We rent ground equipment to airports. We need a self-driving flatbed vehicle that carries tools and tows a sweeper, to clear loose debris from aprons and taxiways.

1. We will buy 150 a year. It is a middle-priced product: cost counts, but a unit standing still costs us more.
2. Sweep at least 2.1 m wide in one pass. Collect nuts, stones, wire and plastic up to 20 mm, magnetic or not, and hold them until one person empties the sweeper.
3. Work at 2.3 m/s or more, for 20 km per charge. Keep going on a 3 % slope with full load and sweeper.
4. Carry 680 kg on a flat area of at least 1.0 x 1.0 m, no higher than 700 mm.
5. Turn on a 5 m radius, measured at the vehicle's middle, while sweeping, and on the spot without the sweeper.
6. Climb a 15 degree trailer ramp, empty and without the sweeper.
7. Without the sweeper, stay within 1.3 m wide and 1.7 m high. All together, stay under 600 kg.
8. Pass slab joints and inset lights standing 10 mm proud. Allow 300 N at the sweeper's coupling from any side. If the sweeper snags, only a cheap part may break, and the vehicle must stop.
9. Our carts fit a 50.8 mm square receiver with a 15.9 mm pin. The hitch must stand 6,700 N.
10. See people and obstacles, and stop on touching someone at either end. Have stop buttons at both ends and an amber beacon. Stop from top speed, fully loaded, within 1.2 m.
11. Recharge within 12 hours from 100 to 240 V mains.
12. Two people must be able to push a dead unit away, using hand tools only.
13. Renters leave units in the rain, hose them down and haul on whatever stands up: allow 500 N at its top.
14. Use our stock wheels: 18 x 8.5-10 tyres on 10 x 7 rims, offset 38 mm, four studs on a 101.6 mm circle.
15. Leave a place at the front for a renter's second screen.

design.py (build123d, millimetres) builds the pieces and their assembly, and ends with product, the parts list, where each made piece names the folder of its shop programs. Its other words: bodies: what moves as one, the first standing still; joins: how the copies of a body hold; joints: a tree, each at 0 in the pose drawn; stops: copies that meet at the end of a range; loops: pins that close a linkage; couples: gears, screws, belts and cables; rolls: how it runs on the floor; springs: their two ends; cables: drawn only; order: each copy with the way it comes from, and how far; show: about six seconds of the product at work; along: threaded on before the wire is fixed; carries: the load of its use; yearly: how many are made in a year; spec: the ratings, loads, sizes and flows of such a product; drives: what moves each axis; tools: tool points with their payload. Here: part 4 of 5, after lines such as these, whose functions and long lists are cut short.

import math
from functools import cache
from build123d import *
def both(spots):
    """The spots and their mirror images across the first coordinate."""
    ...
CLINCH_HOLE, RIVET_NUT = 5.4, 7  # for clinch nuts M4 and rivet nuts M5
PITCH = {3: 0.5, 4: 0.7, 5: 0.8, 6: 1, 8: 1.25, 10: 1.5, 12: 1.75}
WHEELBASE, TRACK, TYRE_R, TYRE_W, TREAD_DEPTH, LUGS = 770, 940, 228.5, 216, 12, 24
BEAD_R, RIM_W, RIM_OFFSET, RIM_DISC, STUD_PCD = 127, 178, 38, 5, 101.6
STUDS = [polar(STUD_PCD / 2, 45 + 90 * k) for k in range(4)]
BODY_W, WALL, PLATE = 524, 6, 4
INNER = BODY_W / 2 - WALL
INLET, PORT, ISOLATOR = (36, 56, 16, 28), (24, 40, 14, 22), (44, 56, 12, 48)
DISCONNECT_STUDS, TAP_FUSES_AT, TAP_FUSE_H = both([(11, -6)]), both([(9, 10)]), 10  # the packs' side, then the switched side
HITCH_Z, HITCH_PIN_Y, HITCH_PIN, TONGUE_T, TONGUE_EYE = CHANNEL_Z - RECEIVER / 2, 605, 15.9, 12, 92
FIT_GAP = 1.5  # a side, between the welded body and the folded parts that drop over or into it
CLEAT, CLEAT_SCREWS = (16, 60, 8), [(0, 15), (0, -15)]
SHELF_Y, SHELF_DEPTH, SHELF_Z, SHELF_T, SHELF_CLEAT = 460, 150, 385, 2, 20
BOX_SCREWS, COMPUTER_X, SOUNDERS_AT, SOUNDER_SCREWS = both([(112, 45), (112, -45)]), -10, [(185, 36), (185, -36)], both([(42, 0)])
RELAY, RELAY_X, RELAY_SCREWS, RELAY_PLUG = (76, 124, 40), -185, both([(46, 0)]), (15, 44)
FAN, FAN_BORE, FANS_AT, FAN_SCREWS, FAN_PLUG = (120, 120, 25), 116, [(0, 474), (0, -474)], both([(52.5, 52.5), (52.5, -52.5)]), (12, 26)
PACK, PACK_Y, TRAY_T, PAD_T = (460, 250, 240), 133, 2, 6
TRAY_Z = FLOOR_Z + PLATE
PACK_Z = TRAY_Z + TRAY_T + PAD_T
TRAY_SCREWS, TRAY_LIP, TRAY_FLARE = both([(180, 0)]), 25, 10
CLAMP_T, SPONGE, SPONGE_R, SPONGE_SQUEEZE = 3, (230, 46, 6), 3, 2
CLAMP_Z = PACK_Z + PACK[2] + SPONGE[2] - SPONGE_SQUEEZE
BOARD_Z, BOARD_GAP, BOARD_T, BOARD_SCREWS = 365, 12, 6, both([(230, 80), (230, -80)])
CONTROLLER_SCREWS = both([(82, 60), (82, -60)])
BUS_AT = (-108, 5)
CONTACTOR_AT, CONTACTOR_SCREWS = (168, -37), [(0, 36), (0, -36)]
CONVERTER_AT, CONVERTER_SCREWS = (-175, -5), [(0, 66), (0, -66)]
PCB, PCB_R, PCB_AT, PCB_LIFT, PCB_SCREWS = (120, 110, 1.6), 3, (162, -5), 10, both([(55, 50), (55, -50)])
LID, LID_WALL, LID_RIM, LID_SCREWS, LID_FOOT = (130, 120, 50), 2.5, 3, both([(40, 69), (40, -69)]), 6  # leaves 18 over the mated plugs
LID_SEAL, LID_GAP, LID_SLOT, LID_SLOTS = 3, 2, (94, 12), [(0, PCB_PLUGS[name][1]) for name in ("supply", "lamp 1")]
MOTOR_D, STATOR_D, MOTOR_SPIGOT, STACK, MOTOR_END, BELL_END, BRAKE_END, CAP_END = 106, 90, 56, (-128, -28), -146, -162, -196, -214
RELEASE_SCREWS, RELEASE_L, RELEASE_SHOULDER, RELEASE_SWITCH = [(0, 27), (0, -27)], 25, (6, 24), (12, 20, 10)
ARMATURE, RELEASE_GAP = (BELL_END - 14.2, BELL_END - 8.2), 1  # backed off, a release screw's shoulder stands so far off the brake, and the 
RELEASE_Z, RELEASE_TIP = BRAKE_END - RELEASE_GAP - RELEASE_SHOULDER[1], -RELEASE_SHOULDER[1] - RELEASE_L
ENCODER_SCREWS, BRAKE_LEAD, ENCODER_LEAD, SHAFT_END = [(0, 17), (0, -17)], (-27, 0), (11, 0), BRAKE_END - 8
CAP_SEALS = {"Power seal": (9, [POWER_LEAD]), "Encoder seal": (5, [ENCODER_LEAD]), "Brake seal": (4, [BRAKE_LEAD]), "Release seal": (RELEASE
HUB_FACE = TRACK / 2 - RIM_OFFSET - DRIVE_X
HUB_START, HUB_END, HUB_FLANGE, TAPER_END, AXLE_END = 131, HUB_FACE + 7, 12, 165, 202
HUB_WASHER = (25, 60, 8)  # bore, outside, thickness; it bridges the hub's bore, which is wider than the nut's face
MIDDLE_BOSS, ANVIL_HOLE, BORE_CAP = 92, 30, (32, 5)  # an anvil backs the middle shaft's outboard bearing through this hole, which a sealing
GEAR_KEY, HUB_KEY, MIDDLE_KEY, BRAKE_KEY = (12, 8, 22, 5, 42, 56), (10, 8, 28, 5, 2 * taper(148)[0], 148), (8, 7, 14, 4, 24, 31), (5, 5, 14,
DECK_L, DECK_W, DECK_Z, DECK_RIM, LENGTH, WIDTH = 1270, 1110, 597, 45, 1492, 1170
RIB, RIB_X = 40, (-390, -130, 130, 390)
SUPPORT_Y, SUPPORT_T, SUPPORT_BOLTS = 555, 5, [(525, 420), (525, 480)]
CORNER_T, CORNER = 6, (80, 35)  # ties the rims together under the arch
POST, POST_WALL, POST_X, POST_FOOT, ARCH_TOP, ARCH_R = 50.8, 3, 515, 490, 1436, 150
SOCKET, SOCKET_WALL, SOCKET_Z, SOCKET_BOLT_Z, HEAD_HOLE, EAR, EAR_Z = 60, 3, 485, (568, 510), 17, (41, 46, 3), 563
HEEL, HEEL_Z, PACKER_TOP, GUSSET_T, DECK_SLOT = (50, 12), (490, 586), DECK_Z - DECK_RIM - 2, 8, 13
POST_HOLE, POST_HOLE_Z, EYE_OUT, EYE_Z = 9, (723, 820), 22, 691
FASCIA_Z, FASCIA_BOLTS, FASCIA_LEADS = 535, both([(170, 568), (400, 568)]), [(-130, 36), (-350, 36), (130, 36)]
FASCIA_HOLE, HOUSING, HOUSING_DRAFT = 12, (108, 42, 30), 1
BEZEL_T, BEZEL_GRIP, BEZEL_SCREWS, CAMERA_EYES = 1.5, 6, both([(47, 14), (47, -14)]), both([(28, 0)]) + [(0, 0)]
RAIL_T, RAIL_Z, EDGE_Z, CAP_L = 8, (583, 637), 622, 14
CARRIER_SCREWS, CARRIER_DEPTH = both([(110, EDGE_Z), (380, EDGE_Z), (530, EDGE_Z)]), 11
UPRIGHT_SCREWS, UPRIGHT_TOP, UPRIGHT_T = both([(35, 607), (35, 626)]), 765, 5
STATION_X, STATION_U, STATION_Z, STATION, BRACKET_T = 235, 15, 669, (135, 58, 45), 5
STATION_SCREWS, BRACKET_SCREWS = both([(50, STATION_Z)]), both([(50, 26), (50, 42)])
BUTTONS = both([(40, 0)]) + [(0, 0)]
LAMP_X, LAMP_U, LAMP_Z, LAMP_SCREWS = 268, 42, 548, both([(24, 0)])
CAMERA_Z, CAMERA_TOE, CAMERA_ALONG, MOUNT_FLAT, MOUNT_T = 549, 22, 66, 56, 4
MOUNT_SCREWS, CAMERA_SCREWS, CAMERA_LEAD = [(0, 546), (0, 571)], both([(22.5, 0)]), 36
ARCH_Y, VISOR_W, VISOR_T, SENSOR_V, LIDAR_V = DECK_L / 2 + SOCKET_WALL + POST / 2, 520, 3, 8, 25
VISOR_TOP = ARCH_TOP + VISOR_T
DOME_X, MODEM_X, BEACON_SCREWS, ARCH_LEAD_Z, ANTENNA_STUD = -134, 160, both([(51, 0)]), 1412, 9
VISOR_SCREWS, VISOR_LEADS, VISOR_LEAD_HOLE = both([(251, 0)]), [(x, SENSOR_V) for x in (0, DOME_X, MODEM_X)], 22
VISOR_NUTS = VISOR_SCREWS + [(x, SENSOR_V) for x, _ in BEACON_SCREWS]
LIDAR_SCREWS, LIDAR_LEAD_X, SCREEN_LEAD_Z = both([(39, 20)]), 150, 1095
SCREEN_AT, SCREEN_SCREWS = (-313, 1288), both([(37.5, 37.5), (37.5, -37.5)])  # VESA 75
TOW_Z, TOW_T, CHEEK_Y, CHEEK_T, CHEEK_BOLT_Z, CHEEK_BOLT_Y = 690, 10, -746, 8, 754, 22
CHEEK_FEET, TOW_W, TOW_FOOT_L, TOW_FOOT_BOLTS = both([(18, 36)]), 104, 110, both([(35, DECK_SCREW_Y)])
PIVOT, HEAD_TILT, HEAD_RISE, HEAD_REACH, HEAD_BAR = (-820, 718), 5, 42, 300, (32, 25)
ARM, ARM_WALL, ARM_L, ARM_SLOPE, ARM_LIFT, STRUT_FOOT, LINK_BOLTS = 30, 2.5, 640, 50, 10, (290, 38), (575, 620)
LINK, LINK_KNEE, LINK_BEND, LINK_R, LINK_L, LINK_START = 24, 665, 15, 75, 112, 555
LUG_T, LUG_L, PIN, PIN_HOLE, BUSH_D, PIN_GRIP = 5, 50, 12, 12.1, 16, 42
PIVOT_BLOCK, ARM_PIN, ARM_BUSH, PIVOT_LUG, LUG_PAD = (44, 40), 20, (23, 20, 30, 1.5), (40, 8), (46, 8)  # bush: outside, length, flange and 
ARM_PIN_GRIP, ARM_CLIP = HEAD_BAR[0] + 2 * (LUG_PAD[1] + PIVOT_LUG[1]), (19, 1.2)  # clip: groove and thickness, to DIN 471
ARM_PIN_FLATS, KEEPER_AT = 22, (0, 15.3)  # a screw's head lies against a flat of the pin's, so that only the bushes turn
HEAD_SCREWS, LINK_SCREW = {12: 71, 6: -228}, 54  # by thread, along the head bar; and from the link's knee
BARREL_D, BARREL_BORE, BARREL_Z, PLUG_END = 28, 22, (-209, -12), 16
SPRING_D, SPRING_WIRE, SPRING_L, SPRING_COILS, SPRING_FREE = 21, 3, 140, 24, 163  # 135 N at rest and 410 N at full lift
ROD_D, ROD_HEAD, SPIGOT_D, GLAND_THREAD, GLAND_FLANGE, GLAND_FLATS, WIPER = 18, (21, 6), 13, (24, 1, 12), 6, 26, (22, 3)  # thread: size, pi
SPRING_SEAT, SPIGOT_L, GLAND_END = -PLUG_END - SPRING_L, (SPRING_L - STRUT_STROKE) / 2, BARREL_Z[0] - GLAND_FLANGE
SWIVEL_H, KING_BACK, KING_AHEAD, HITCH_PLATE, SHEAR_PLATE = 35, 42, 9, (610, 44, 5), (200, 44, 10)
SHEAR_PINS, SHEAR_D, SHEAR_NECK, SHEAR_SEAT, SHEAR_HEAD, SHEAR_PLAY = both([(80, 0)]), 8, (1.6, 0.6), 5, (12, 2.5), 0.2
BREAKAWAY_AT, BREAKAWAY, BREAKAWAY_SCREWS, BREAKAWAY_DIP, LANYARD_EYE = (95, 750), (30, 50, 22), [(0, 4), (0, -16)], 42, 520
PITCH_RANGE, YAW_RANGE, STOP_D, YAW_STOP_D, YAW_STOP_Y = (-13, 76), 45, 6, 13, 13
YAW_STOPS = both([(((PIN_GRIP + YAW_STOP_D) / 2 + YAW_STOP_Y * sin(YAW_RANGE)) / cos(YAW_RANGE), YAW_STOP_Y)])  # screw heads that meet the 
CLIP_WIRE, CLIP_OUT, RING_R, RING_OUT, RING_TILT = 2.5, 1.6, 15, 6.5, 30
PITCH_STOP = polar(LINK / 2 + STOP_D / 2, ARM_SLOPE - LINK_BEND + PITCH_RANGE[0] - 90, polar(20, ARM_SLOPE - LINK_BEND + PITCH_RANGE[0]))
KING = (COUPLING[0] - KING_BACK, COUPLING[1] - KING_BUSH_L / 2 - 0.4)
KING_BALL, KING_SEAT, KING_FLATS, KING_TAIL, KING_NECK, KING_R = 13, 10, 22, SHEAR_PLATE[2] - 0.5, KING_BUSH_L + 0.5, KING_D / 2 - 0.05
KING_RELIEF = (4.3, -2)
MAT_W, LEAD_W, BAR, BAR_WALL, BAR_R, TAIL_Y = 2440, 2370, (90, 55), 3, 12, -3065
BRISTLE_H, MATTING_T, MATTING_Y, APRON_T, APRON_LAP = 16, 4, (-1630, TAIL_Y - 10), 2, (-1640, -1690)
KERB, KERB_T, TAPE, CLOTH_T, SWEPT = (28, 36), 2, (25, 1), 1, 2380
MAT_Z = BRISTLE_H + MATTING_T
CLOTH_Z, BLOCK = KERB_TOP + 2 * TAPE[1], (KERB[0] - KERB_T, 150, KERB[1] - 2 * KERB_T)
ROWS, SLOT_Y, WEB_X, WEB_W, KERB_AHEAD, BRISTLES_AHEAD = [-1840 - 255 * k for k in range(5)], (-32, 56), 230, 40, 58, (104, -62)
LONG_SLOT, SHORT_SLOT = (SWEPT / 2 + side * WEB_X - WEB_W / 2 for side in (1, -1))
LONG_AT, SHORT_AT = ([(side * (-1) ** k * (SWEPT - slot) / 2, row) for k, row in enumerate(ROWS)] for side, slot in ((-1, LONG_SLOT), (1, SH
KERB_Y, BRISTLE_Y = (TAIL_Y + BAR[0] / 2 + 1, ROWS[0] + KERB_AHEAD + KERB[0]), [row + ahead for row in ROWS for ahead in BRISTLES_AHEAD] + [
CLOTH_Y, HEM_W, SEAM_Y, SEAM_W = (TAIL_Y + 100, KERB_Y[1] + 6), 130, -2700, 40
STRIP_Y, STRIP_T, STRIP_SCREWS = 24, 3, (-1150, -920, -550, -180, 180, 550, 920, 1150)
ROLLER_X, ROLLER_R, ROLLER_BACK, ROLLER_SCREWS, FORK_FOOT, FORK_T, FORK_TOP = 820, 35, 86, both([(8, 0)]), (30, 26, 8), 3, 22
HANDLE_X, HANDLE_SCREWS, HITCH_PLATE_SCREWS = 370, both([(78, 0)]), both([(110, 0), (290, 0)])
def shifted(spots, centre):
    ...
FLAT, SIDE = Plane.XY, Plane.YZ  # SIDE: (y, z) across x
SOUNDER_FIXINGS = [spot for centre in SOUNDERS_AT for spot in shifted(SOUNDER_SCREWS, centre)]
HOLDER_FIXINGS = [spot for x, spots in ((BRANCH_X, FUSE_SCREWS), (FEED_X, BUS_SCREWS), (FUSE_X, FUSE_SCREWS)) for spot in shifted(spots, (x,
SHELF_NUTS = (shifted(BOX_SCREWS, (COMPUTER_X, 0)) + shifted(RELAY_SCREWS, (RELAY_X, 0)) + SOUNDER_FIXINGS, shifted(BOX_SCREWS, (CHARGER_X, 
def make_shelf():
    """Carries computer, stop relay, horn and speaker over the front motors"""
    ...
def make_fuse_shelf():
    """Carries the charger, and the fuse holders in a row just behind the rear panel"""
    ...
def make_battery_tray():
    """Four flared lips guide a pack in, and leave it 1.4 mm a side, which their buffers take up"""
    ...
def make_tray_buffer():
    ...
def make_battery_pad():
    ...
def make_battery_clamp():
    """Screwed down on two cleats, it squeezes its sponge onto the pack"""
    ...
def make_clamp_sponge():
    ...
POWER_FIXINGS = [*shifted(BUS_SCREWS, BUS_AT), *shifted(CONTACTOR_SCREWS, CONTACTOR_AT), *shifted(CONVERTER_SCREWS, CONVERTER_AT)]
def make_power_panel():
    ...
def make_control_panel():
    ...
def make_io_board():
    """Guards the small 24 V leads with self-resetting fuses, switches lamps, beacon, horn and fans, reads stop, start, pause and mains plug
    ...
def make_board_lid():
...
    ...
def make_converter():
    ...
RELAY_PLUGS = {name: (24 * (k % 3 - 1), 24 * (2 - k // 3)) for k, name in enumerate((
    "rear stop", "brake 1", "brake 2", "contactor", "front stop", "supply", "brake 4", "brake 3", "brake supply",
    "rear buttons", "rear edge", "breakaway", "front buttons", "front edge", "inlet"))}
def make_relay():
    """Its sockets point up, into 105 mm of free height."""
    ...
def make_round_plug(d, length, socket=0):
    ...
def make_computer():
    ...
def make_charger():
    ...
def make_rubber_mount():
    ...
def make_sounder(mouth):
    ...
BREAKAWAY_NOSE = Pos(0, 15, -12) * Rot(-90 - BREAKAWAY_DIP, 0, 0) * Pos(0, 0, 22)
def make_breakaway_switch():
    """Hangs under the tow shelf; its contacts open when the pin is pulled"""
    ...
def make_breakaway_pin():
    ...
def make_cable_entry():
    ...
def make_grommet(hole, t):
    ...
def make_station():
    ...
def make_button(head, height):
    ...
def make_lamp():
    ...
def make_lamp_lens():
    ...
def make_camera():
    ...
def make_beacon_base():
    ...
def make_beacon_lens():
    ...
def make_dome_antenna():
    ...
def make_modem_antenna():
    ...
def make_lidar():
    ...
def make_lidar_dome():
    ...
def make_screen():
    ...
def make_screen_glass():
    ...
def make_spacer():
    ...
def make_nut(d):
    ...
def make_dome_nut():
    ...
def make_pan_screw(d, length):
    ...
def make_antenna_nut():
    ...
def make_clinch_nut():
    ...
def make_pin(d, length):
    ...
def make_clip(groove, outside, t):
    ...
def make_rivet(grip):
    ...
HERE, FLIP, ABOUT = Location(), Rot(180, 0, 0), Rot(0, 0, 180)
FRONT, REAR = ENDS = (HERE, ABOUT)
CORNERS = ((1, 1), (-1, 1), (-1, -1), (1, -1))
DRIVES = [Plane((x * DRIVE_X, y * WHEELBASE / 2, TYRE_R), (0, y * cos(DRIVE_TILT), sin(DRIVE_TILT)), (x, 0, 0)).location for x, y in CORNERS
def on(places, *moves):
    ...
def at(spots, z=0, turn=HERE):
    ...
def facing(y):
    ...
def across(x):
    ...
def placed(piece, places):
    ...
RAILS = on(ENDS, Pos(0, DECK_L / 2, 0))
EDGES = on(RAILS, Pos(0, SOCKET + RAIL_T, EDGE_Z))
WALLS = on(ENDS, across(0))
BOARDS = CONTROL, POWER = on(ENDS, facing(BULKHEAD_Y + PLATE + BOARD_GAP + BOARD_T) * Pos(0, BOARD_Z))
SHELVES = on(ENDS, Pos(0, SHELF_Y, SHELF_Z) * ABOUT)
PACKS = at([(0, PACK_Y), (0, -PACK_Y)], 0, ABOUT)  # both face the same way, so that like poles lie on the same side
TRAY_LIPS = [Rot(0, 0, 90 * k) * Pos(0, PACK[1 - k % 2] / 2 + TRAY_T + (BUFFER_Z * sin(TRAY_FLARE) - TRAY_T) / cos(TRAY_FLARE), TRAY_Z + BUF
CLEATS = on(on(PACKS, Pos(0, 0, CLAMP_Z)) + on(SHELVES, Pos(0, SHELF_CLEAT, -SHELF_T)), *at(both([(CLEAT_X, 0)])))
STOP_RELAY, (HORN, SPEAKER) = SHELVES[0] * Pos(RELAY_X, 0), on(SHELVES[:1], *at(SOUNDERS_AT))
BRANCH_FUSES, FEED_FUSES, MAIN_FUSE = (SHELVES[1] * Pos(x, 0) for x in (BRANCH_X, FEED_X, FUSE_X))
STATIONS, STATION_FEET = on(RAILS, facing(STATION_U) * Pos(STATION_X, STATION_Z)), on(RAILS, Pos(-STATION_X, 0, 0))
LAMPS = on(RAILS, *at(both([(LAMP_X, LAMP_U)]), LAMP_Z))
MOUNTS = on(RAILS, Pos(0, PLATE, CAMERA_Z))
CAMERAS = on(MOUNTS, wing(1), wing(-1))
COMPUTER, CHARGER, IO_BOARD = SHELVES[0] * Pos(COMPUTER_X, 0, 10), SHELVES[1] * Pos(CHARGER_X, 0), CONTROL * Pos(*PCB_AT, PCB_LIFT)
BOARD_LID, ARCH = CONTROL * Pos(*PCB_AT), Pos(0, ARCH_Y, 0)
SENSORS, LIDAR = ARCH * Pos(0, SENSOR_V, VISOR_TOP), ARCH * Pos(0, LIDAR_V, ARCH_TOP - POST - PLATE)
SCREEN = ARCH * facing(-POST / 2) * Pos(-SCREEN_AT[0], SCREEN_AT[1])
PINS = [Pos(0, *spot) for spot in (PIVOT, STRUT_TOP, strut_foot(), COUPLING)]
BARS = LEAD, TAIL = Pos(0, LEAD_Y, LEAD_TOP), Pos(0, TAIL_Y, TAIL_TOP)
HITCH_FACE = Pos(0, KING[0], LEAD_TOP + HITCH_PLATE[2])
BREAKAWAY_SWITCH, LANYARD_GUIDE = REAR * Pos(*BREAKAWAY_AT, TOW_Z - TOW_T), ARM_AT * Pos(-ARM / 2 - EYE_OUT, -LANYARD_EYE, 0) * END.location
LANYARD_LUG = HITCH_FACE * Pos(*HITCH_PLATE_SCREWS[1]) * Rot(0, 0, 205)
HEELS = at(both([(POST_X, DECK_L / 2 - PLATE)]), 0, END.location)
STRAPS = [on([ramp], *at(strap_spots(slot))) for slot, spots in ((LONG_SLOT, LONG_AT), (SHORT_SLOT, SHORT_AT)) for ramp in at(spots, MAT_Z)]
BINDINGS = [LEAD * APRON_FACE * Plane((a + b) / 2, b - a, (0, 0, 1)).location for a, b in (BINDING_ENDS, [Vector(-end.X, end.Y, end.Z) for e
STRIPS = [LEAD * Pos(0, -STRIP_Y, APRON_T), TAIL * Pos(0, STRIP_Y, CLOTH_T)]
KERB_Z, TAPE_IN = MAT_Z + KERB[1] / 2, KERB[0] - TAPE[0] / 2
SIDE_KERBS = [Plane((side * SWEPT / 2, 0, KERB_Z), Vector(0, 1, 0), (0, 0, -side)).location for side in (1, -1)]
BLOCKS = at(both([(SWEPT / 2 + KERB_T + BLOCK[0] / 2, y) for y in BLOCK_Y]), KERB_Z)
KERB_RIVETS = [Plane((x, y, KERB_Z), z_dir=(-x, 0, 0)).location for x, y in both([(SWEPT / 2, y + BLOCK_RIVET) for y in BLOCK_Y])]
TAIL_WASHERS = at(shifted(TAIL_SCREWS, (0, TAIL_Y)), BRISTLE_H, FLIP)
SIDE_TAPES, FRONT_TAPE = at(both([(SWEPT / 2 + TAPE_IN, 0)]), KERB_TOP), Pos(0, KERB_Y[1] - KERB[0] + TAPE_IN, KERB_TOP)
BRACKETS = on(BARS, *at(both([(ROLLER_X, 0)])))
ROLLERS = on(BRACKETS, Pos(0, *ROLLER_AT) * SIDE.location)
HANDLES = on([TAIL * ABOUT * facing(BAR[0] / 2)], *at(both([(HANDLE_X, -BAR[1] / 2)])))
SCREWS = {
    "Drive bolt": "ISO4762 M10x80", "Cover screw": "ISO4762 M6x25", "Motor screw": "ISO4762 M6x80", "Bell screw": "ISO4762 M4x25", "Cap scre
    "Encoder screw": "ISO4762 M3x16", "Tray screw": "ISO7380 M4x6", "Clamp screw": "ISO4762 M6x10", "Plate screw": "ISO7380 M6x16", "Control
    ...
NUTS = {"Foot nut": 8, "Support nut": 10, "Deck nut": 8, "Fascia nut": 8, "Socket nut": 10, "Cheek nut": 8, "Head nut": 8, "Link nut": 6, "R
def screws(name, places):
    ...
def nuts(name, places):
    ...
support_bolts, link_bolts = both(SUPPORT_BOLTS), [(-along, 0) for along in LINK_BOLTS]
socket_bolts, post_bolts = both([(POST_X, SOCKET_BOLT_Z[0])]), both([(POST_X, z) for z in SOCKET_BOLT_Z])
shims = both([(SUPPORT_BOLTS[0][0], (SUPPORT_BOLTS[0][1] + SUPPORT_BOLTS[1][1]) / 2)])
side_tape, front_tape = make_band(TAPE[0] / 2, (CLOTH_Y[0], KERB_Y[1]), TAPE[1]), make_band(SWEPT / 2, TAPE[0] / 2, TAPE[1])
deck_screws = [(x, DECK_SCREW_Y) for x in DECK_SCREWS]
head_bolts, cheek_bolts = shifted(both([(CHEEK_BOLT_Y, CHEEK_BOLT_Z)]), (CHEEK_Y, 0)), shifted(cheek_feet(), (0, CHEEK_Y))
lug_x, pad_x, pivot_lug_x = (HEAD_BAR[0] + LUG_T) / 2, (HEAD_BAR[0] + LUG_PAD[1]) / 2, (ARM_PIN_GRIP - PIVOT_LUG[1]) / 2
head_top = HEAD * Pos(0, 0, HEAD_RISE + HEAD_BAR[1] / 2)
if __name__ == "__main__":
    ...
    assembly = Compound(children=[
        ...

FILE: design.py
        *placed(make_key(HUB_KEY), DRIVES),  # Hub key
        *placed(make_ring(*HUB_WASHER[:2], (0, HUB_WASHER[2])), on(DRIVES, Pos(0, 0, HUB_END))),  # Hub washer
        *placed(make_nut(24), on(DRIVES, Pos(0, 0, HUB_END + HUB_WASHER[2]))),  # Hub nut
        *placed(make_stud(), on(DRIVES, *at(STUDS, HUB_FACE - HUB_FLANGE))),  # Wheel stud
        *placed(make_rim(), on(DRIVES, Pos(0, 0, HUB_FACE + RIM_OFFSET))),  # Rim
        *placed(make_tyre(), [Pos(x * TRACK / 2, y * WHEELBASE / 2, TYRE_R) * SIDE.location for x, y in CORNERS]),  # Tyre
        *placed(make_wheel_nut(), on(DRIVES, *at(STUDS, HUB_FACE + RIM_DISC))),  # Wheel nut

        *placed(make_battery_tray(), on(PACKS, Pos(0, 0, TRAY_Z))),  # Battery tray
        *placed(make_tray_buffer(), on(PACKS, *TRAY_LIPS)),  # Tray buffer
        *screws("Tray screw", on(PACKS, *at(TRAY_SCREWS, TRAY_Z + TRAY_T))),  # Tray screw
        *placed(make_battery_pad(), on(PACKS, Pos(0, 0, TRAY_Z + TRAY_T))),  # Battery pad
        *placed(make_battery(), on(PACKS, Pos(0, 0, PACK_Z))),  # Battery
        *placed(make_battery_clamp(), on(PACKS, Pos(0, 0, CLAMP_Z))),  # Battery clamp
        *placed(make_clamp_sponge(), on(PACKS, Pos(0, 0, CLAMP_Z))),  # Clamp sponge
        *screws("Clamp screw", on(CLEATS[:4], *at(CLEAT_SCREWS, CLAMP_T))),  # Clamp screw
        *placed(make_ring(6, 8.7, (0, PLATE + BOARD_GAP)), on(BOARDS, *at(BOARD_SCREWS, -BOARD_T - BOARD_GAP - PLATE))),  # Standoff
        CONTROL * make_control_panel(),  # Control panel-1
        POWER * make_power_panel(),  # Power panel-1
        *screws("Plate screw", on(BOARDS, *at(BOARD_SCREWS))),  # Plate screw
        *placed(make_controller(), BOARDS),  # Motor controller
        *screws("Controller screw", on(BOARDS, *at(CONTROLLER_SCREWS, 4))),  # Controller screw
        POWER * Pos(*BUS_AT) * make_busbar(BUS_STUDS),  # Busbar-1
        POWER * Pos(*CONTACTOR_AT) * make_contactor(),  # Contactor-1
        POWER * Pos(*CONVERTER_AT) * make_converter(),  # Converter-1
        *screws("Unit screw", on([POWER], *at(POWER_FIXINGS, 4))),  # Unit screw
        *placed(make_spacer(), on([IO_BOARD], *at(PCB_SCREWS, -PCB_LIFT))),  # Board spacer
        IO_BOARD * make_io_board(),  # IO board-1
        *screws("Board screw", on([IO_BOARD], *at(PCB_SCREWS, PCB[2]))),  # Board screw
        BOARD_LID * make_lid_seal(),  # Lid seal-1
        BOARD_LID * make_board_lid(),  # Board lid-1
        *placed(make_cable_entry(), on([BOARD_LID], *at(LID_SLOTS, LID[2]))),  # Cable entry
        *screws("Lid screw", on([BOARD_LID], *at(LID_SCREWS, LID_FOOT))),  # Lid screw
        SHELVES[0] * make_shelf(),  # Shelf-1
        SHELVES[1] * make_fuse_shelf(),  # Fuse shelf-1
        *placed(make_clinch_nut(), [place * nut for place, spots in zip(SHELVES, SHELF_NUTS) for nut in at(spots, -SHELF_T, FLIP)]),  # Shelf nut
        *screws("Shelf screw", on(CLEATS[4:], *at(CLEAT_SCREWS, SHELF_T))),  # Shelf screw
        *placed(make_rubber_mount(), on([COMPUTER], *at(BOX_SCREWS, -10))),  # Rubber mount
        COMPUTER * make_computer(),  # Computer-1
        CHARGER * make_charger(),  # Charger-1
        *screws("Box screw", on([COMPUTER, CHARGER], *at(BOX_SCREWS, 4))),  # Box screw
        STOP_RELAY * make_relay(),  # Stop relay-1
        *placed(make_round_plug(*RELAY_PLUG, 10), on([STOP_RELAY], *at(RELAY_PLUGS.values(), RELAY[2]))),  # Relay plug
        *screws("Relay screw", on([STOP_RELAY], *at(RELAY_SCREWS, 4))),  # Relay screw
        HORN * make_sounder(14),  # Horn-1
        SPEAKER * make_sounder(28),  # Speaker-1
        *screws("Sounder screw", on(SHELVES[:1], *at(SOUNDER_FIXINGS, 4))),  # Sounder screw
        MAIN_FUSE * make_fuse(),  # Main fuse-1
        FEED_FUSES * make_busbar(FEED_STUDS.values()),  # Feed fuses-1
        BRANCH_FUSES * make_branch_fuses(),  # Branch fuses-1
        *screws("Holder screw", on(SHELVES[1:], *at(HOLDER_FIXINGS, 4))),  # Holder screw

        *placed(make_deck_support(), on(ENDS, Pos(0, SUPPORT_Y, 0))),  # Deck support
        *placed(make_post_heel(), on(HEELS, Pos(0, 0, -HEEL[1]))),  # Post heel
        *placed(make_heel_packer(), HEELS),  # Heel packer
        *placed(make_post_gusset(), [across(side * (POST_X - (HEEL[0] - GUSSET_T) / 2)) for side in (1, -1)]),  # Post gusset
        *placed(make_shim(), on(WALLS, *at(shims, BODY_W / 2))),  # Shim
        *screws("Support bolt", on(WALLS, *at(support_bolts, BODY_W / 2 + FIT_GAP + SUPPORT_T))),  # Support bolt
        *nuts("Support nut", on(WALLS, *at(support_bolts, INNER, FLIP))),  # Support nut
        Pos(0, 0, DECK_Z) * make_deck(),  # Deck-1
        *placed(make_deck_rib(), [Pos(x, 0, DECK_Z - PLATE - RIB / 2) for x in RIB_X]),  # Deck rib
        *placed(make_deck_corner(), [Pos(x * (DECK_W / 2 - PLATE - CORNER_T / 2), y * (DECK_L - CORNER[0]) / 2, DECK_Z - DECK_RIM + CORNER[1] / 2) * across(0) for x, y in CORNERS]),  # Deck corner
        *screws("Deck screw", on(ENDS, *at(deck_screws, DECK_Z))),  # Deck screw
        *nuts("Deck nut", on(ENDS, *at(deck_screws, DECK_Z - PLATE - SUPPORT_T, FLIP))),  # Deck nut
        *placed(make_fascia(), RAILS),  # Fascia
        *placed(make_socket(), on(RAILS, *at(both([(POST_X, SOCKET / 2)]), SOCKET_Z))),  # Socket
        *placed(make_socket_ear(), on(on(RAILS, Pos(0, 0, EAR_Z)), HERE, Rot(0, 180, 0))),  # Socket ear
        *placed(make_rail(), on(RAILS, facing(SOCKET))),  # Rail
        *placed(make_lamp_tab(), LAMPS),  # Lamp tab
        *screws("Fascia bolt", on(on(RAILS, facing(PLATE)), *at(FASCIA_BOLTS))),  # Fascia bolt
        *nuts("Fascia nut", on(on(RAILS, facing(-PLATE)), *at(FASCIA_BOLTS, 0, FLIP))),  # Fascia nut
        *screws("Socket bolt", on([RAILS[1] * facing(SOCKET_WALL)], *at(socket_bolts))),  # Socket bolt
        *nuts("Socket nut", on([RAILS[1] * facing(-PLATE)], *at(socket_bolts, 0, FLIP))),  # Socket nut
        *screws("Post bolt", on([ARCH * facing(POST / 2)], *at(post_bolts))),  # Post bolt
        *placed(make_post_sleeve(), on([ARCH * facing(0)], *at(post_bolts))),  # Post sleeve
        *placed(make_grommet(FASCIA_HOLE, PLATE), on(RAILS, *at(FASCIA_LEADS, DECK_Z))),  # Fascia grommet
        *placed(make_edge_carrier(), EDGES),  # Edge carrier
        *screws("Carrier screw", on(on(RAILS, facing(SOCKET + RAIL_T + 2.5)), *at(CARRIER_SCREWS))),  # Carrier screw
        *placed(make_rubber_edge(), EDGES),  # Rubber edge
        *placed(make_switch_strip(), EDGES),  # Switch strip
        *placed(make_edge_cap(), on(on(EDGES, HERE, Rot(0, 180, 0)), Pos(WIDTH / 2 - CAP_L, 0, 0))),  # Edge cap
        RAILS[0] * Pos(267, SOCKET, RAIL_Z[1]) * make_rail_cover(),  # Rail cover-1
        RAILS[0] * Pos(0, SOCKET, 0) * make_upright(),  # Upright-1
        *screws("Upright screw", on([RAILS[0] * facing(SOCKET - UPRIGHT_T)], *at(UPRIGHT_SCREWS, 0, FLIP))),  # Upright screw
        RAILS[1] * Pos(0, SOCKET, 0) * make_tow_shelf(),  # Tow shelf-1
        *screws("Tow shelf screw", on([RAILS[1] * facing(SOCKET - TOW_T)], *at(UPRIGHT_SCREWS[2:], 0, FLIP))),  # Tow shelf screw
        REAR * Pos(0, 0, DECK_Z) * make_tow_foot(),  # Tow foot-1

        *screws("Foot bolt", on([REAR], *at(TOW_FOOT_BOLTS, DECK_Z + TOW_T))),  # Foot bolt
        *nuts("Foot nut", on([REAR], *at(TOW_FOOT_BOLTS, DECK_Z - PLATE - SUPPORT_T, FLIP))),  # Foot nut
        BREAKAWAY_SWITCH * make_breakaway_switch(),  # Breakaway switch-1
        BREAKAWAY_SWITCH * BREAKAWAY_NOSE * make_breakaway_pin(),  # Breakaway pin-1
        *screws("Breakaway screw", on([BREAKAWAY_SWITCH], *at(BREAKAWAY_SCREWS, TOW_T))),  # Breakaway screw
        *placed(make_station_bracket(), STATION_FEET),  # Station bracket
        *screws("Bracket screw", on(STATION_FEET, *at(BRACKET_SCREWS, DECK_Z + BRACKET_T))),  # Bracket screw
        *placed(make_station(), STATIONS),  # Button station
        *screws("Station screw", on(STATIONS, *at(shifted(STATION_SCREWS, (0, -STATION_Z)), -BRACKET_T, FLIP))),  # Station screw
        *placed(make_button(40, 24), on(STATIONS, Pos(*BUTTONS[0], STATION[2]))),  # Stop button
        *placed(make_button(28, 6), on(STATIONS, Pos(*BUTTONS[1], STATION[2]))),  # Pause button
        *placed(make_button(28, 6), on(STATIONS, Pos(*BUTTONS[2], STATION[2]))),  # Start button
        *placed(make_lamp(), LAMPS),  # Lamp
        *placed(make_lamp_lens(), on(on(LAMPS, facing(14)), *at(both([(16, 16)])))),  # Lamp lens
        *screws("Lamp screw", on(LAMPS, *at(LAMP_SCREWS, -PLATE, FLIP))),  # Lamp screw
        *placed(make_camera_mount(), MOUNTS),  # Camera mount
        *screws("Mount screw", on(on(RAILS, facing(PLATE + MOUNT_T)), *at(MOUNT_SCREWS))),  # Mount screw
        *placed(make_camera_housing(), CAMERAS),  # Camera housing
        *placed(make_camera(), on(CAMERAS, Pos(0, 0, 3))),  # Stereo camera
        *screws("Camera screw", on(CAMERAS, *at(CAMERA_SCREWS, -MOUNT_T, FLIP))),  # Camera screw
        *placed(make_camera_bezel(), on(CAMERAS, Pos(0, 0, HOUSING[2]))),  # Camera bezel
        *placed(make_pan_screw(2.9, 9.5), on(CAMERAS, *at(BEZEL_SCREWS, HOUSING[2] + BEZEL_T))),  # Bezel screw

        ARCH * make_arch(),  # Arch-1
        ARCH * Pos(POST / 2 + EYE_OUT - POST_X, 0, EYE_Z) * Plane.XZ.location * make_post_eye(),  # Post eye-1
        ARCH * Pos(0, 0, VISOR_TOP) * make_visor(),  # Visor-1
        *placed(make_visor_cheek(), [ARCH * Pos(0, 0, VISOR_TOP) * across(x) for x in (VISOR_W / 2, -VISOR_W / 2 - 3)]),  # Visor cheek
        *placed(make_ring(5, RIVET_NUT, (-12, 0)), on([ARCH], *at(VISOR_NUTS, ARCH_TOP))),  # Visor nut
        *screws("Visor screw", on([ARCH], *at(VISOR_SCREWS, VISOR_TOP))),  # Visor screw
        ARCH * Pos(LIDAR_LEAD_X, 0, ARCH_TOP - POST) * FLIP * make_grommet(14, POST_WALL),  # Lidar grommet-1
        ARCH * Pos(0, 0, SCREEN_LEAD_Z) * across(POST / 2 - POST_X) * make_grommet(16, POST_WALL),  # Screen grommet-1
        LIDAR * make_lidar_plate(),  # Lidar plate-1
        ARCH * Pos(0, -POST / 2, 0) * Plane.XZ.location * make_screen_plate(),  # Screen plate-1
        SENSORS * make_beacon_base(),  # Beacon-1
        SENSORS * make_beacon_lens(),  # Beacon lens-1
        *screws("Beacon screw", on([SENSORS], *at(BEACON_SCREWS, 4))),  # Beacon screw
        SENSORS * Pos(DOME_X, 0) * make_dome_antenna(),  # Satellite antenna-1
        SENSORS * Pos(MODEM_X, 0) * make_modem_antenna(),  # Modem antenna-1
        *placed(make_antenna_nut(), on([SENSORS], *at([(DOME_X, 0), (MODEM_X, 0)], -VISOR_T, FLIP))),  # Antenna nut
        LIDAR * make_lidar(),  # Lidar-1
        LIDAR * make_lidar_dome(),  # Lidar dome-1
        *screws("Lidar screw", on([LIDAR], *at(LIDAR_SCREWS, -4, FLIP))),  # Lidar screw
        SCREEN * make_screen(),  # Touchscreen-1
        SCREEN * make_screen_glass(),  # Screen glass-1
        *screws("Screen screw", on([SCREEN], *at(SCREEN_SCREWS, -3, FLIP))),  # Screen screw

        *placed(make_tow_cheek(), on(on([Pos(0, CHEEK_Y, TOW_Z)], HERE, ABOUT), Pos(HEAD_BAR[0] / 2, 0, 0))),  # Tow cheek
        *screws("Cheek bolt", at(cheek_bolts, TOW_Z + CHEEK_T)),  # Cheek bolt
        *nuts("Cheek nut", at(cheek_bolts, TOW_Z - TOW_T, FLIP)),  # Cheek nut
        HEAD * Pos(0, 0, HEAD_RISE) * make_head_bar(),  # Head bar-1
        *screws("Head bolt", on([across(HEAD_BAR[0] / 2 + CHEEK_T)], *at(head_bolts))),  # Head bolt
        *nuts("Head nut", on([across(-HEAD_BAR[0] / 2 - CHEEK_T)], *at(head_bolts, 0, FLIP))),  # Head nut
        *screws("Head cap screw", [head_top * Pos(0, HEAD_SCREWS[12])]),  # Head cap screw
        *screws("Head screw", [head_top * Pos(0, HEAD_SCREWS[6])]),  # Head screw
        *placed(make_lug(), on([HEAD * across(x) for x in (lug_x, -lug_x)], Pos(-HEAD_REACH, HEAD_RISE) * Rot(0, 0, -90))),  # Head lug
        *placed(make_lug_pad(), [HEAD * across(x) * Pos(0, HEAD_RISE) for x in (pad_x, -pad_x)]),  # Lug pad
        *placed(make_pivot_lug(), [HEAD * across(x) for x in (pivot_lug_x, -pivot_lug_x)]),  # Pivot lug
        ARM_AT * make_tow_arm(),  # Tow arm-1
        ARM_AT * make_pivot_block(),  # Pivot block-1
        *placed(make_arm_bush(), on(on(PINS[:1], *ENDS), across(PIVOT_BLOCK[0] / 2))),  # Arm bush
        HEAD * across(ARM_PIN_GRIP / 2) * Rot(0, 0, 90) * make_arm_pin(),  # Arm pin-1
        *screws("Keeper screw", [HEAD * across(ARM_PIN_GRIP / 2) * Pos(*KEEPER_AT)]),  # Keeper screw
        PINS[0] * across(-ARM_PIN_GRIP / 2 - 1.85) * make_arm_clip(),  # Arm clip-1
        LANYARD_GUIDE * make_post_eye(),  # Lanyard eye-1
        *placed(make_lug(), [ARM_AT * across(side * (ARM + LUG_T) / 2) * Pos(-STRUT_FOOT[0], STRUT_FOOT[1]) * ABOUT for side in (1, -1)]),  # Arm lug
        ARM_AT * Pos(0, -LINK_KNEE, 0) * make_tow_link(),  # Tow link-1
        *screws("Link bolt", on([ARM_AT * across(ARM / 2)], *at(link_bolts))),  # Link bolt
        *nuts("Link nut", on([ARM_AT * across(-ARM / 2)], *at(link_bolts, 0, FLIP))),  # Link nut
        *screws("Link screw", [ARM_AT * Pos(0, -LINK_KNEE, 0) * LINK_TOP]),  # Link screw
        PINS[1] * across(0) * make_ring(PIN, BUSH_D, (-15, 15)),  # Pivot bush-1
        PINS[3] * across(0) * make_ring(PIN, BUSH_D, (-LINK / 2, LINK / 2)),  # Link bush-1
        PINS[2] * across(PIN_GRIP / 2) * make_pivot_pin(),  # Pivot pin-1
        PINS[2] * across(-PIN_GRIP / 2 - 1.82) * make_clip(10, 20, 1.2),  # Pin clip-1
        *placed(make_ring_pin(), on(PINS[1::2], across(PIN_GRIP / 2))),  # Ring pin
        *placed(make_r_clip(PIN), on(PINS[1::2], across(-PIN_GRIP / 2 - CLIP_OUT))),  # R-clip
        STRUT * make_strut_barrel(),  # Strut barrel-1
        STRUT * make_strut_plug(),  # Strut plug-1
        STRUT * Pos(0, 0, SPRING_SEAT) * make_ring(SPRING_D - 2 * SPRING_WIRE, SPRING_D, (0, SPRING_L)),  # Strut spring-1
        STRUT * make_strut_rod(),  # Strut rod-1
        STRUT * make_strut_gland(),  # Strut gland-1
        STRUT * make_ring(ROD_D - 0.4, WIPER[0], (GLAND_END, GLAND_END + WIPER[1])),  # Strut wiper-1
        PINS[3] * make_swivel(),  # Swivel-1
        PINS[3] * across(-20) * Pos(*PITCH_STOP) * make_pin(STOP_D, 40),  # Pitch stop-1
        PINS[3] * Pos(0, -KING_BACK) * make_king_bush(),  # King bush-1
        Pos(0, *KING) * make_king_pin(),  # King pin-1
        *screws("Yaw stop", on([Pos(0, *KING)], *at(YAW_STOPS))),  # Yaw stop

        LEAD * make_leading_bar(),  # Leading bar-1
        TAIL * make_trailing_bar(),  # Trailing bar-1
        *placed(make_bar_plug(), [bar * turn * Pos(length / 2, 0, -BAR[1] / 2) for bar, length in zip(BARS, (LEAD_W, MAT_W)) for turn in ENDS]),  # Bar plug
        LEAD * Pos(0, KING_AHEAD, 0) * make_hitch_plate(),  # Hitch plate-1
        *screws("Hitch screw", [LANYARD_LUG * Pos(0, 0, 1.5) if k == 1 else HITCH_FACE * Pos(*spot) for k, spot in enumerate(HITCH_PLATE_SCREWS)]),  # Hitch screw
        LANYARD_LUG * make_lanyard_lug(),  # Lanyard lug-1
        HITCH_FACE * make_shear_plate(),  # Shear plate-1
        *placed(make_shear_pin(), on([HITCH_FACE], *at(SHEAR_PINS))),  # Shear pin
        *placed(make_dome_nut(), on([HITCH_FACE], *at(SHEAR_PINS, SHEAR_PLATE[2]))),  # Shear nut
        LEAD * make_apron(),  # Apron-1
        *placed(make_apron_binding(), BINDINGS),  # Apron binding
        Pos(0, 0, BRISTLE_H) * make_matting(),  # Matting-1
        Pos(0, 0, CLOTH_Z) * make_mat_cover(),  # Mat cover-1
        *placed(make_cover_hem(), at(both([((MAT_W - HEM_W) / 2, 0)]), CLOTH_Z + CLOTH_T)),  # Cover hem
        Pos(0, SEAM_Y, CLOTH_Z + CLOTH_T) * make_cover_seam(),  # Cover seam-1
        Pos(0, 0, CLOTH_Z + CLOTH_T) * make_front_hem(),  # Front hem-1
        Pos(0, 0, CLOTH_Z + CLOTH_T) * make_rear_hem(),  # Rear hem-1
        *placed(side_tape, SIDE_TAPES),  # Side hook tape
        *placed(side_tape, on(SIDE_TAPES, Pos(0, 0, TAPE[1]))),  # Side loop tape
        FRONT_TAPE * front_tape,  # Front hook tape-1
        FRONT_TAPE * Pos(0, 0, TAPE[1]) * front_tape,  # Front loop tape-1
        STRIPS[0] * make_clamp_strip(),  # Apron strip-1
        STRIPS[1] * make_clamp_strip(),  # Cover strip-1
        *screws("Strip screw", on(STRIPS, *at([(x, 0) for x in STRIP_SCREWS], STRIP_T))),  # Strip screw
        *screws("Matting screw", on(TAIL_WASHERS, Pos(0, 0, 1))),  # Matting screw
        *placed(make_ring(5.3, 15, (0, 1)), KERB_RIVETS + TAIL_WASHERS),  # Mat washer
        *placed(make_bristles(), [Pos(0, y, BRISTLE_H) for y in BRISTLE_Y]),  # Bristle strip
        *placed(make_ramp(LONG_SLOT), at(LONG_AT, MAT_Z)),  # Ramp
        *placed(make_ramp(SHORT_SLOT), at(SHORT_AT, MAT_Z)),  # Short ramp
        *placed(make_lip_strap(), sum(STRAPS, [])),  # Lip strap
        *placed(make_cross_kerb(), [Pos(0, row + KERB_AHEAD, KERB_Z) for row in ROWS]),  # Cross kerb
        *placed(make_side_kerb(), SIDE_KERBS),  # Side kerb
        *placed(make_edge_block(), BLOCKS),  # Edge block
        *placed(make_rivet(KERB[0] + 1), on(KERB_RIVETS, Pos(0, 0, 1))),  # Edge rivet
        *placed(make_fork_foot(), BRACKETS),  # Fork foot
        *placed(make_fork_cheek(), on(BRACKETS, *(across(side * (FORK_FOOT[0] + FORK_T) / 2) for side in (1, -1)))),  # Fork cheek
        *placed(make_fork_top(), on(BRACKETS, Pos(0, 0, FORK_TOP))),  # Fork top
        *screws("Fork screw", on(BRACKETS, *at(ROLLER_SCREWS, FORK_FOOT[2]))),  # Fork screw
        *placed(make_roller(), ROLLERS),  # Mat wheel
        *placed(make_ring(8.2, 12, (-FORK_FOOT[0] / 2, FORK_FOOT[0] / 2)), ROLLERS),  # Span bush
        *screws("Roller axle", on(ROLLERS, Pos(0, 0, FORK_FOOT[0] / 2 + FORK_T))),  # Roller axle
        *nuts("Roller nut", on(ROLLERS, Pos(0, 0, -FORK_FOOT[0] / 2 - FORK_T) * FLIP)),  # Roller nut
        *placed(make_ring(5, RIVET_NUT, (-12, 0)), on([LEAD], *LEAD_NUTS) + on([TAIL], *TAIL_NUTS)),  # Rivet nut
        *placed(make_handle(), HANDLES),  # Handle
        *screws("Handle screw", on(HANDLES, *at(HANDLE_SCREWS, 14))),  # Handle screw
        Pos(0, 0, DECK_Z) * make_bag(),  # Bag-1
        Pos(0, 0, DECK_Z) * make_bag_strap(),  # Bag strap-1
        Pos(0, 0, DECK_Z) * make_bag_binding(),  # Bag flap-1
    ])


# Pieces

GREEN, RED, WHITE, YELLOW, BLACK = "#1f7a3a paint", "#9c1420 paint", "white paint", "#e0a81c paint", "black paint"
# 42CrMo4 is bought quenched and tempered
S235, S355, CASE_STEEL, ALLOY = "mild steel S235", "structural steel S355", "case-hardening steel 16MnCr5", "aluminium 6061-T6"
MADE = [
    (S355, GREEN, ("Side plate", "Doubler")),
    (S235, GREEN, ("Floor", "Bulkhead", "Front frame", "Rear frame", "Hitch channel", "Receiver", "Cleat", "Ledge", "Front panel", "Rear panel")),
    (S355, BLACK, ("Drawbar", "Tongue")), (S235, BLACK, ("Hood", "Battery tray", "Battery clamp", "Shelf", "Fuse shelf")),
    (S235, WHITE, ("Deck", "Deck rib", "Deck corner", "Arch", "Visor", "Visor cheek", "Lidar plate", "Screen plate", "Post sleeve", "Post eye")),
    (S235, RED, ("Deck support", "Post heel", "Heel packer", "Post gusset", "Fascia", "Socket", "Socket ear", "Rail", "Lamp tab", "Station bracket")),
    (S355, RED, ("Upright", "Camera mount", "Tow shelf", "Tow foot", "Head bar", "Head lug", "Pivot lug", "Lug pad", "Tow link")),
    (S355, YELLOW, ("Tow cheek", "Tow arm", "Pivot block", "Arm lug")), (S235, YELLOW, ("Lanyard eye", "Strut barrel", "Strut plug", "Fork foot", "Fork cheek", "Fork top")),
    ("galvanised steel DX51D", "zinc steel", ("Shim",)), ("aluminium A356", "aluminium", ("Gear case",)),
    (ALLOY, "aluminium", ("Gear cover", "Motor housing", "End bell", "Control panel", "Power panel")),
    (S355, "#55575a paint", ("Hitch plate", "Shear plate")), ("brass C360", "brass", ("Shear pin",)), (ALLOY, BLACK, ("Swivel",)), ("aluminium 5052-H32", RED, ("Camera bezel",)),
    (CASE_STEEL, "steel", ("Motor shaft", "Middle shaft", "First gear", "Second gear")), ("steel C45", "steel", ("Axle collar",)),
    ("alloy steel 42CrMo4", "steel", ("Axle",)), ("alloy steel 42CrMo4", BLACK, ("Hub",)), ("stainless steel 304", "steel", ("Strut rod", "Arm pin")), ("acetal (POM)", "black plastic", ("Strut gland",)),
    ("alloy steel 42CrMo4", "zinc steel", ("Pivot pin", "King pin")), ("spring steel", "steel", ("Strut spring",)),
    ("aluminium 6063-T6", "aluminium", ("Edge carrier",)), ("aluminium 6063-T6", BLACK, ("Leading bar", "Trailing bar", "Cover strip")), ("aluminium 6063-T6", YELLOW, ("Apron strip",)),
    ("rubber EPDM", "black rubber", ("Battery pad", "Rubber edge", "Edge cap")), ("foam", "black rubber", ("Tray buffer", "Clamp sponge", "Lid seal", "Filter mat", "Port filter mat")),
    ("fabric", "black fabric", ("Matting", "Lip strap", "Apron binding")), ("fabric", "#38383b fabric", ("Apron",)), ("fabric", "#2c2c2f fabric", ("Mat cover", "Cover hem", "Cover seam", "Front hem", "Rear hem")),
    ("TPU", "#e0a81c plastic", ("Ramp", "Short ramp")), ("TPU", "black plastic", ("Cross kerb", "Side kerb")), ("HDPE", "#e0a81c plastic", ("Edge block",)),
    ("PVC", "white plastic", ("Rail cover",)), ("PA12", "black plastic", ("Board lid",)),
    ("PA6-GF30", "black plastic", ("Motor cap",)), ("ASA", "#9c1420 plastic", ("Camera housing",)),
    ("FR4", "green plastic", ("IO board",))]
SHARED = {"Lanyard eye": "post_eye", "Head lug": "lug", "Arm lug": "lug", "Apron strip": "clamp_strip", "Cover strip": "clamp_strip"}


def thread(d, spots, z, male=False, pitch=None):
    return [{"male": male, "d": d, "pitch": pitch or PITCH[d], "from": [a, b, z[0]], "to": [a, b, z[1]]} for a, b in spots]


def unit(name, finish, grams, material="steel", **more):
    return {"bought": name, "finish": finish, "grams": grams, "material": material, **more}


CENTRE = [(0, 0)]
MOTOR = "frameless brushless motor 90 x 100, 48 V 2.35 kW peak, 3.2 N m rated, 16 N m peak, 2800 rpm, with winding thermistor"
BRAKE, ENCODER = "spring-applied brake 12 N m, 80 x 34, 24 V 18 W, with release-monitoring switch and an armature tapped for release screws", "magnetic ring encoder 5 V, 12 bit, with commutation tracks"
STATION_UNIT, LAMP = "control station IP66 with latching two-channel stop button, start and pause buttons, 24 V", "LED lamp 24 V 6 W IP67"
BEACON, LIDAR_UNIT, SCREEN_UNIT = "amber LED strobe beacon 24 V 10 W", "3D lidar 360 degrees, 24 V 7 W, IP67", "touchscreen 7 inch 1024 x 600, 1000 nits, 24 V 10 W, IP65"
MAT_WHEEL = "polyurethane wheel 70 x 20 on a span bush 12 x 30 for M8"
HARNESS = "sealed bulkhead connector IP67 with two keyed bays for power, data and coax contacts, latching plugs and caps"
FAN_UNIT, PULL_SWITCH = "fan 120 x 25, 24 V 6 W, IP68, with plug", "pull-pin breakaway switch IP67, 24 V, two break contacts, with lanyard, clip and lug"
BAG = "carrying bag of the mat, coated cloth with webbing, folded"
BOUGHT = {
    "Hitch pin": unit("bent hitch pin 5/8 inch with collar", "zinc steel", 230), "Ring pin": unit("ring-handled clevis pin 12 x 51", "zinc steel", 58),
    **{name: unit(f"R-clip DIN 11024, wire 2.5, for a pin of {d:g}", "zinc steel", 4, "spring steel", flexible=True) for name, d in (("Hitch clip", HITCH_PIN), ("R-clip", PIN))},
    "Breakaway switch": unit(PULL_SWITCH, "black plastic", 60, "PA6", threads=thread(4, BREAKAWAY_SCREWS, (0, -9))), "Breakaway pin": unit(PULL_SWITCH, "black plastic", 3, "PA6"),
    "Lanyard lug": unit("stainless ring lug M5 for a lanyard's clip", "steel", 2, "stainless steel 304"),
    "Shear nut": {"bought": "DIN1587 M5", "finish": "zinc steel"}, "Bezel screw": {"bought": "TAPPING 2.9x9.5", "finish": "zinc steel"},
    "Charge inlet": unit("mains inlet 250 V 16 A IP67 with cap and plug-present contact", "black plastic", 90, "PA6", threads=thread(36, CENTRE, (0, -14), True, 1.5)),
    "Service port": unit("Ethernet panel socket IP67 with cap", "black plastic", 40, "PA6", threads=thread(24, CENTRE, (0, -14), True, 1.5)),
    "Disconnect": unit("battery disconnect switch 60 V 300 A with terminal boots", "black plastic", 260, "PA6",
                       threads=thread(44, CENTRE, (0, -14), True, 1.5) + thread(6, TAP_FUSES_AT, (-ISOLATOR[3], 10 - ISOLATOR[3]))),
    **{name: unit(f"screw-in terminal fuse {amps} A 58 V with cover", "#c0281e plastic", 15, "PA6", threads=thread(6, CENTRE, (0, -8), True)) for name, amps in (("Tap fuse", 30), ("Converter fuse", 15))},
    **{f"{name} gasket": unit(f"flat gasket 1.5 for a panel fitting M{d}", "black rubber", 1, "rubber EPDM") for name, (d, *_) in (("Inlet", INLET), ("Port", PORT), ("Disconnect", ISOLATOR))},
    "Harness socket": unit(HARNESS, "black plastic", 60, "PA6"), "Harness plug": unit(HARNESS, "black plastic", 25, "PA6"), "Bay cap": unit(HARNESS, "black plastic", 6, "PA6"),
    **{name: unit(f"backnut M{d} x 1.5", "black plastic", 8, "PA6", threads=thread(d, CENTRE, (-WALL, -WALL - 6), pitch=1.5)) for name, (d, *_) in (("Inlet nut", INLET), ("Port nut", PORT), ("Disconnect nut", ISOLATOR))},
    "Cable entry": unit("split membrane cable entry grommet for a 94 x 12 slot", "black rubber", 10, "rubber EPDM"), "Edge grommet": unit("edge grommet strip for 4 mm plate", "black rubber", 20, "rubber EPDM"),
    **{name: unit(f"cable grommet for a {d} hole", "black rubber", 1, "rubber EPDM") for name, d in (("Fascia grommet", FASCIA_HOLE), ("Lidar grommet", 14), ("Screen grommet", 16))},
    "Handle": unit("angled bridge handle, 156 between holes", "#e0a81c plastic", 70, "PA6"), "Shelf nut": {"bought": "CLINCH M4"},
    **{name: unit("flush rivet nut M5 x 12", "zinc steel", 2, threads=thread(5, CENTRE, (0, -12))) for name in ("Rivet nut", "Visor nut")},
    "Earth stud": unit("earth terminal M5 with toothed washer, ring lug and lock nut", "brass", 8, "brass", threads=thread(5, CENTRE, (0, -5), True)),
    "Antenna nut": unit("backnut M12 x 1 with toothed washer", "brass", 5, "brass", threads=thread(12, CENTRE, (0, 5), pitch=1)),
    "Dowel": {"bought": "ISO2338 6x20"}, "Pitch stop": {"bought": "ISO2338 6x40"},
    "Motor O-ring": {"bought": "ORING 52x2", "material": "rubber NBR"},
    "Breather": unit("gearbox breather M10 x 1 with bonded seal", "brass", 10, "brass", threads=thread(10, CENTRE, (0, -6), True, 1)),
    "Oil plug": unit("magnetic drain plug M10 x 1 with bonded seal", "zinc steel", 10, threads=thread(10, CENTRE, (0, -6), True, 1)),
    **{name: unit(f"parallel key DIN 6885 A {w} x {h} x {long}", "steel", round(w * h * long * 0.0072)) for name, (w, h, long, *_) in
       (("Gear key", GEAR_KEY), ("Hub key", HUB_KEY), ("Middle key", MIDDLE_KEY), ("Brake key", BRAKE_KEY))},
    "Axle seal": unit("double-lip shaft seal 48 x 62 x 8 NBR", "black rubber", 18, "rubber NBR"), "Motor seal": unit("double-lip shaft seal 25 x 40 x 7 NBR", "black rubber", 10, "rubber NBR"),
    "Bore cap": unit(f"rubber-coated sealing cap {BORE_CAP[0]} x {BORE_CAP[1]} NBR", "black rubber", 8, "rubber NBR"),
    "Wheel bearing outer": unit("ball bearing 6208 C4, 40 x 80 x 18", "steel", 250), "Wheel bearing inner": unit("ball bearing 6208 C4, 40 x 80 x 18", "steel", 120),
    "Circlip": unit("internal circlip DIN 472, 80 x 2.5", "blackened steel", 22, "spring steel", flexible=True),
    "Axle bearing outer": unit("ball bearing 6007 C3, 35 x 62 x 14", "steel", 100), "Axle bearing inner": unit("ball bearing 6007 C3, 35 x 62 x 14", "steel", 55),
    **{f"{name} bearing {side}": unit(f"ball bearing 6004 {play}, 20 x 42 x 12", "steel", grams) for name, play in (("Middle", "C3"), ("Case", "C4")) for side, grams in (("outer", 44), ("inner", 24))},
    **{f"{name} bearing {side}": unit(f"sealed ball bearing {size}", "steel", grams) for name, size in (("Motor", "6005 2RS C4, 25 x 47 x 12"), ("Bell", "6004 2RS C3, 20 x 42 x 12")) for side, grams in (("outer", 48), ("inner", 26))},
    "Stator": unit(MOTOR, "copper", 3100), "Rotor": unit(MOTOR, "dark grey paint", 1250),
    "Brake": unit(BRAKE, "blackened steel", 1100, threads=thread(3, ENCODER_SCREWS, (BRAKE_END, BRAKE_END + 7)) + thread(4, RELEASE_SCREWS, ARMATURE)),
    "Brake disc": unit(BRAKE, "steel", 110),

    "Release screw": unit(f"wing screw M4 x {RELEASE_L} with a shoulder of {RELEASE_SHOULDER[0]} x {RELEASE_SHOULDER[1]}, stainless, with locking patch", "steel", 11, "stainless steel 304",
                          threads=thread(4, CENTRE, (RELEASE_TIP + 12, RELEASE_TIP), True)),
    **{name: unit(f"sleeve grommet, bore {d}", "black rubber", 0.5, "rubber EPDM") for name, (d, _) in CAP_SEALS.items()},
    "Encoder": unit(ENCODER, "black plastic", 20, "PA6"), "Encoder magnet": unit(ENCODER, "steel", 8),
    "Hub washer": unit("hardened washer DIN 6340, {} x {} x {}".format(*HUB_WASHER), "zinc steel", 147), "Hub nut": unit("prevailing-torque nut M24 x 1.5, class 10", "zinc steel", 120, threads=thread(24, CENTRE, (0, 24), pitch=1.5)),
    "Wheel stud": unit("knurled wheel stud M12 x 1.5 x 33, class 10.9", "blackened steel", 38, threads=thread(12, CENTRE, (11, 33), True, 1.5)),
    "Wheel nut": unit("wheel nut M12 x 1.5 with 60 degree cone, class 10", "blackened steel", 28, threads=thread(12, CENTRE, (-3, 13), pitch=1.5)),
    "Rim": unit("steel rim 10 x 7, 4 cone seats on 101.6, offset 38, with valve", BLACK, 4600), "Tyre": unit("tubeless tyre 18 x 8.5-10, R4 tread", "black rubber", 6800, "rubber NR"),
    "Battery": unit("LiFePO4 battery pack 51.2 V 100 Ah with management board on CAN, protection, thermistor, fuse and terminal boots", "#1d3f7a plastic", 45000, "ABS"),
    "Standoff": {"bought": "STANDOFF M6x16"},
    "Motor controller": unit("dual brushless motor controller 60 V, 2 x 60 A rated, 2 x 120 A peak, CAN, brake request output, safe torque off", "#30343a paint", 1300, "aluminium"),
    "Busbar": unit("copper busbar 250 A with four studs, insulating base, cover and boots", "black plastic", 220, "PA6"),
    "Feed fuses": unit("covered fuse block with one feed stud and two fuses 100 A 58 V", "#c0281e plastic", 240, "PA6"),
    "Contactor": unit("sealed contactor 250 A with precharge and terminal cover, coil 24 V 2 W", "black plastic", 450, "PA6"),
    "Main fuse": unit("fuse 200 A 58 V in its covered holder", "#c0281e plastic", 130, "PA6"),
    "Branch fuses": unit("covered holder with two blade fuses, 10 A and 5 A 32 V, and a minus bar", "#c0281e plastic", 90, "PA6"),
    "Converter": unit("DC converter 48 V to 24 V 360 W, current-limited", "aluminium", 850, "aluminium"),
    "Stop relay": unit("two-channel safety relay module IP67, 24 V 5 W, M12 sockets, with inputs for stop buttons, safety edges, push buttons, interlocks and brake switches, "
                       "two force-guided 6 A contacts in series for each of contactor and brakes, and four signal outputs", "#e8c400 plastic", 520, "PA6"),
    "Relay plug": unit("straight moulded M12 plug IP67", "black plastic", 14, "PA6"),
    "Board spacer": unit("hexagon spacer M3 x 10, male and female", "brass", 2, "brass", threads=thread(3, CENTRE, (0, -6), True) + thread(3, CENTRE, (PCB_LIFT, 2.5))),
    "Rubber mount": unit("rubber bobbin mount 14 x 10, M4", "black rubber", 6, "rubber NR", threads=thread(4, CENTRE, (0, -6), True) + thread(4, CENTRE, (10, 2))),
    "Computer": unit("sealed computer with GPU, 32 GB, 256 GB drive, 4G modem and RTK receiver, 24 V 60 W", "#30343a paint", 2600, "aluminium"),
    "Charger": unit("sealed battery charger 100 to 240 V in, 58 V 20 A out, fused", "aluminium", 3200, "aluminium"),
    "Fan": unit(FAN_UNIT, "black plastic", 220, "PA6"), "Fan plug": unit(FAN_UNIT, "black plastic", 6, "PA6"),
    "Fan cowl": unit("rain cowl with finger guard for a 120 fan", "black plastic", 130, "ASA", threads=thread(4, FAN_SCREWS, (0, 12))),
    "Horn": unit("horn 24 V 12 W", "black plastic", 150, "ABS"), "Speaker": unit("sealed speaker 8 ohm 5 W", "black plastic", 150, "ABS"),
    "Switch strip": unit("safety edge switch strip 24 V with 8k2 end resistor", "#e8c400 plastic", 130, "TPE"),
    "Button station": unit(STATION_UNIT, "#e8c400 plastic", 220, "PC", threads=thread(4, shifted(STATION_SCREWS, (0, -STATION_Z)), (0, 11))),
    "Stop button": unit(STATION_UNIT, "#c0281e plastic", 50, "PC"), "Pause button": unit(STATION_UNIT, "black plastic", 30, "PC"), "Start button": unit(STATION_UNIT, "white plastic", 30, "PC"),
    "Lamp": unit(LAMP, BLACK, 140, "aluminium", threads=thread(5, LAMP_SCREWS, (0, 8))), "Lamp lens": unit(LAMP, "white plastic", 3, "PC"),
    "Stereo camera": unit("stereo depth camera with three imagers, USB 5 V 3 W, IP65", "#1a1a1c paint", 100, "aluminium", threads=thread(3, CAMERA_SCREWS, (0, 5))),
    "Beacon": unit(BEACON, "black plastic", 220, "ABS"), "Beacon lens": unit(BEACON, "#f07800 plastic", 70, "PC"),
    "Satellite antenna": unit("RTK satellite antenna, stud M12 x 1", "white plastic", 140, "ASA", threads=thread(12, CENTRE, (0, -ANTENNA_STUD), True, 1)),
    "Modem antenna": unit("4G and Wi-Fi antenna, stud M12 x 1", "white plastic", 260, "ASA", threads=thread(12, CENTRE, (0, -ANTENNA_STUD), True, 1)),
    "Lidar": unit(LIDAR_UNIT, "#4a4c50 paint", 240, "aluminium"), "Lidar dome": unit(LIDAR_UNIT, "#14202a plastic", 25, "PC"),
    "Touchscreen": unit(SCREEN_UNIT, "#8a8c90 paint", 800, "aluminium", threads=thread(4, SCREEN_SCREWS, (0, 9))), "Screen glass": unit(SCREEN_UNIT, "#2a3040 plastic", 60, "PC"),
    "Pivot bush": unit("solid bronze bush 12 x 16 x 30", "bronze", 23, "phosphor bronze"), "Link bush": unit("solid bronze bush 12 x 16 x 24", "bronze", 19, "phosphor bronze"), "Pin clip": {"bought": "DIN6799 10"},
    "Arm bush": unit("PTFE-lined flanged bush ISO 3547, 20 x 23 x 21.5", "bronze", 19, "phosphor bronze"), "Arm clip": unit("external circlip DIN 471, 20 x 1.2", "blackened steel", 1.3, "spring steel", flexible=True),
    "Strut wiper": unit("press-in rod wiper 18 x 22 x 3 NBR", "black rubber", 1, "rubber NBR"),
    "King bush": unit("rubber-metal bush 16 x 30 x 35/38", "blackened steel", 75),
    "Bar plug": unit("ribbed tube plug 90 x 55", "black plastic", 20, "LDPE"), "Bristle strip": unit("nylon strip brush 40 x 16, 2340 long", "black plastic", 320, "PA6"),
    **{f"{where} {half} tape": unit(f"sew-on {half} tape 25 wide, {length} long", "black fabric", round(length / 100), "fabric")
       for where, length in (("Side", KERB_Y[1] - CLOTH_Y[0]), ("Front", SWEPT)) for half in ("hook", "loop")},
    "Mat washer": unit("large washer ISO 7093, 5.3 x 15 x 1", "zinc steel", 1.2), "Edge rivet": {"bought": f"RIVET 5x{KERB[0] + 1}"},
    "Mat wheel": unit(MAT_WHEEL, "black plastic", 80, "PA6"), "Span bush": unit(MAT_WHEEL, "zinc steel", 14),
    "Bag": unit(BAG, "#e0a81c fabric", 2500, "fabric", prop=True), "Bag strap": unit(BAG, "black fabric", 60, "fabric", prop=True), "Bag flap": unit(BAG, "black fabric", 100, "fabric", prop=True)}
PIECES = {**{name: {"folder": SHARED.get(name, name.lower().replace(" ", "_")), "material": material, "finish": finish} for material, finish, names in MADE for name in names},
          **BOUGHT, **{name: {"bought": size, "finish": "zinc steel"} for name, size in SCREWS.items()},
          **{name: {"bought": f"ISO7040 M{d}", "finish": "zinc steel"} for name, d in NUTS.items()}}
PIECES["King pin"]["threads"] = thread(10, CENTRE, (KING_RELIEF[1], -KING_TAIL), True, 1)
PIECES["Shear plate"]["threads"] = thread(10, CENTRE, (0, SHEAR_PLATE[2]), pitch=1) + thread(8, YAW_STOPS, (0, SHEAR_PLATE[2]))
PIECES["Shear pin"]["threads"] = thread(5, CENTRE, (SHEAR_SEAT + 1.5, SHEAR_PLATE[2] + 5), True)
PIECES["Strut barrel"]["threads"] = thread(GLAND_THREAD[0], CENTRE, (BARREL_Z[0], BARREL_Z[0] + GLAND_THREAD[2]), pitch=GLAND_THREAD[1])
PIECES["Strut gland"]["threads"] = thread(GLAND_THREAD[0], CENTRE, (BARREL_Z[0] + 2, BARREL_Z[0] + GLAND_THREAD[2] - 2), True, GLAND_THREAD[1])


def lot(name, count, k=0):
    """Names of the k-th lot of so many copies."""
    return [f"{name}-{k * count + i + 1}" for i in range(count)]


def each(k, *names):
    return [f"{name}-{k + 1}" for name in names]


def pairs(how, first, others):
    return [[first, other, how] for other in others]


# Bodies and joints

WHEELS = ("front right", "front left", "rear left", "rear right")
X, Y, UP, DOWN = Vector(1, 0, 0), Vector(0, 1, 0), Vector(0, 0, 1), Vector(0, 0, -1)
ALONG_STRUT = Plane(STRUT).z_dir
BODIES, JOINTS, COUPLES = {"frame": ["Floor-1"]}, [], []
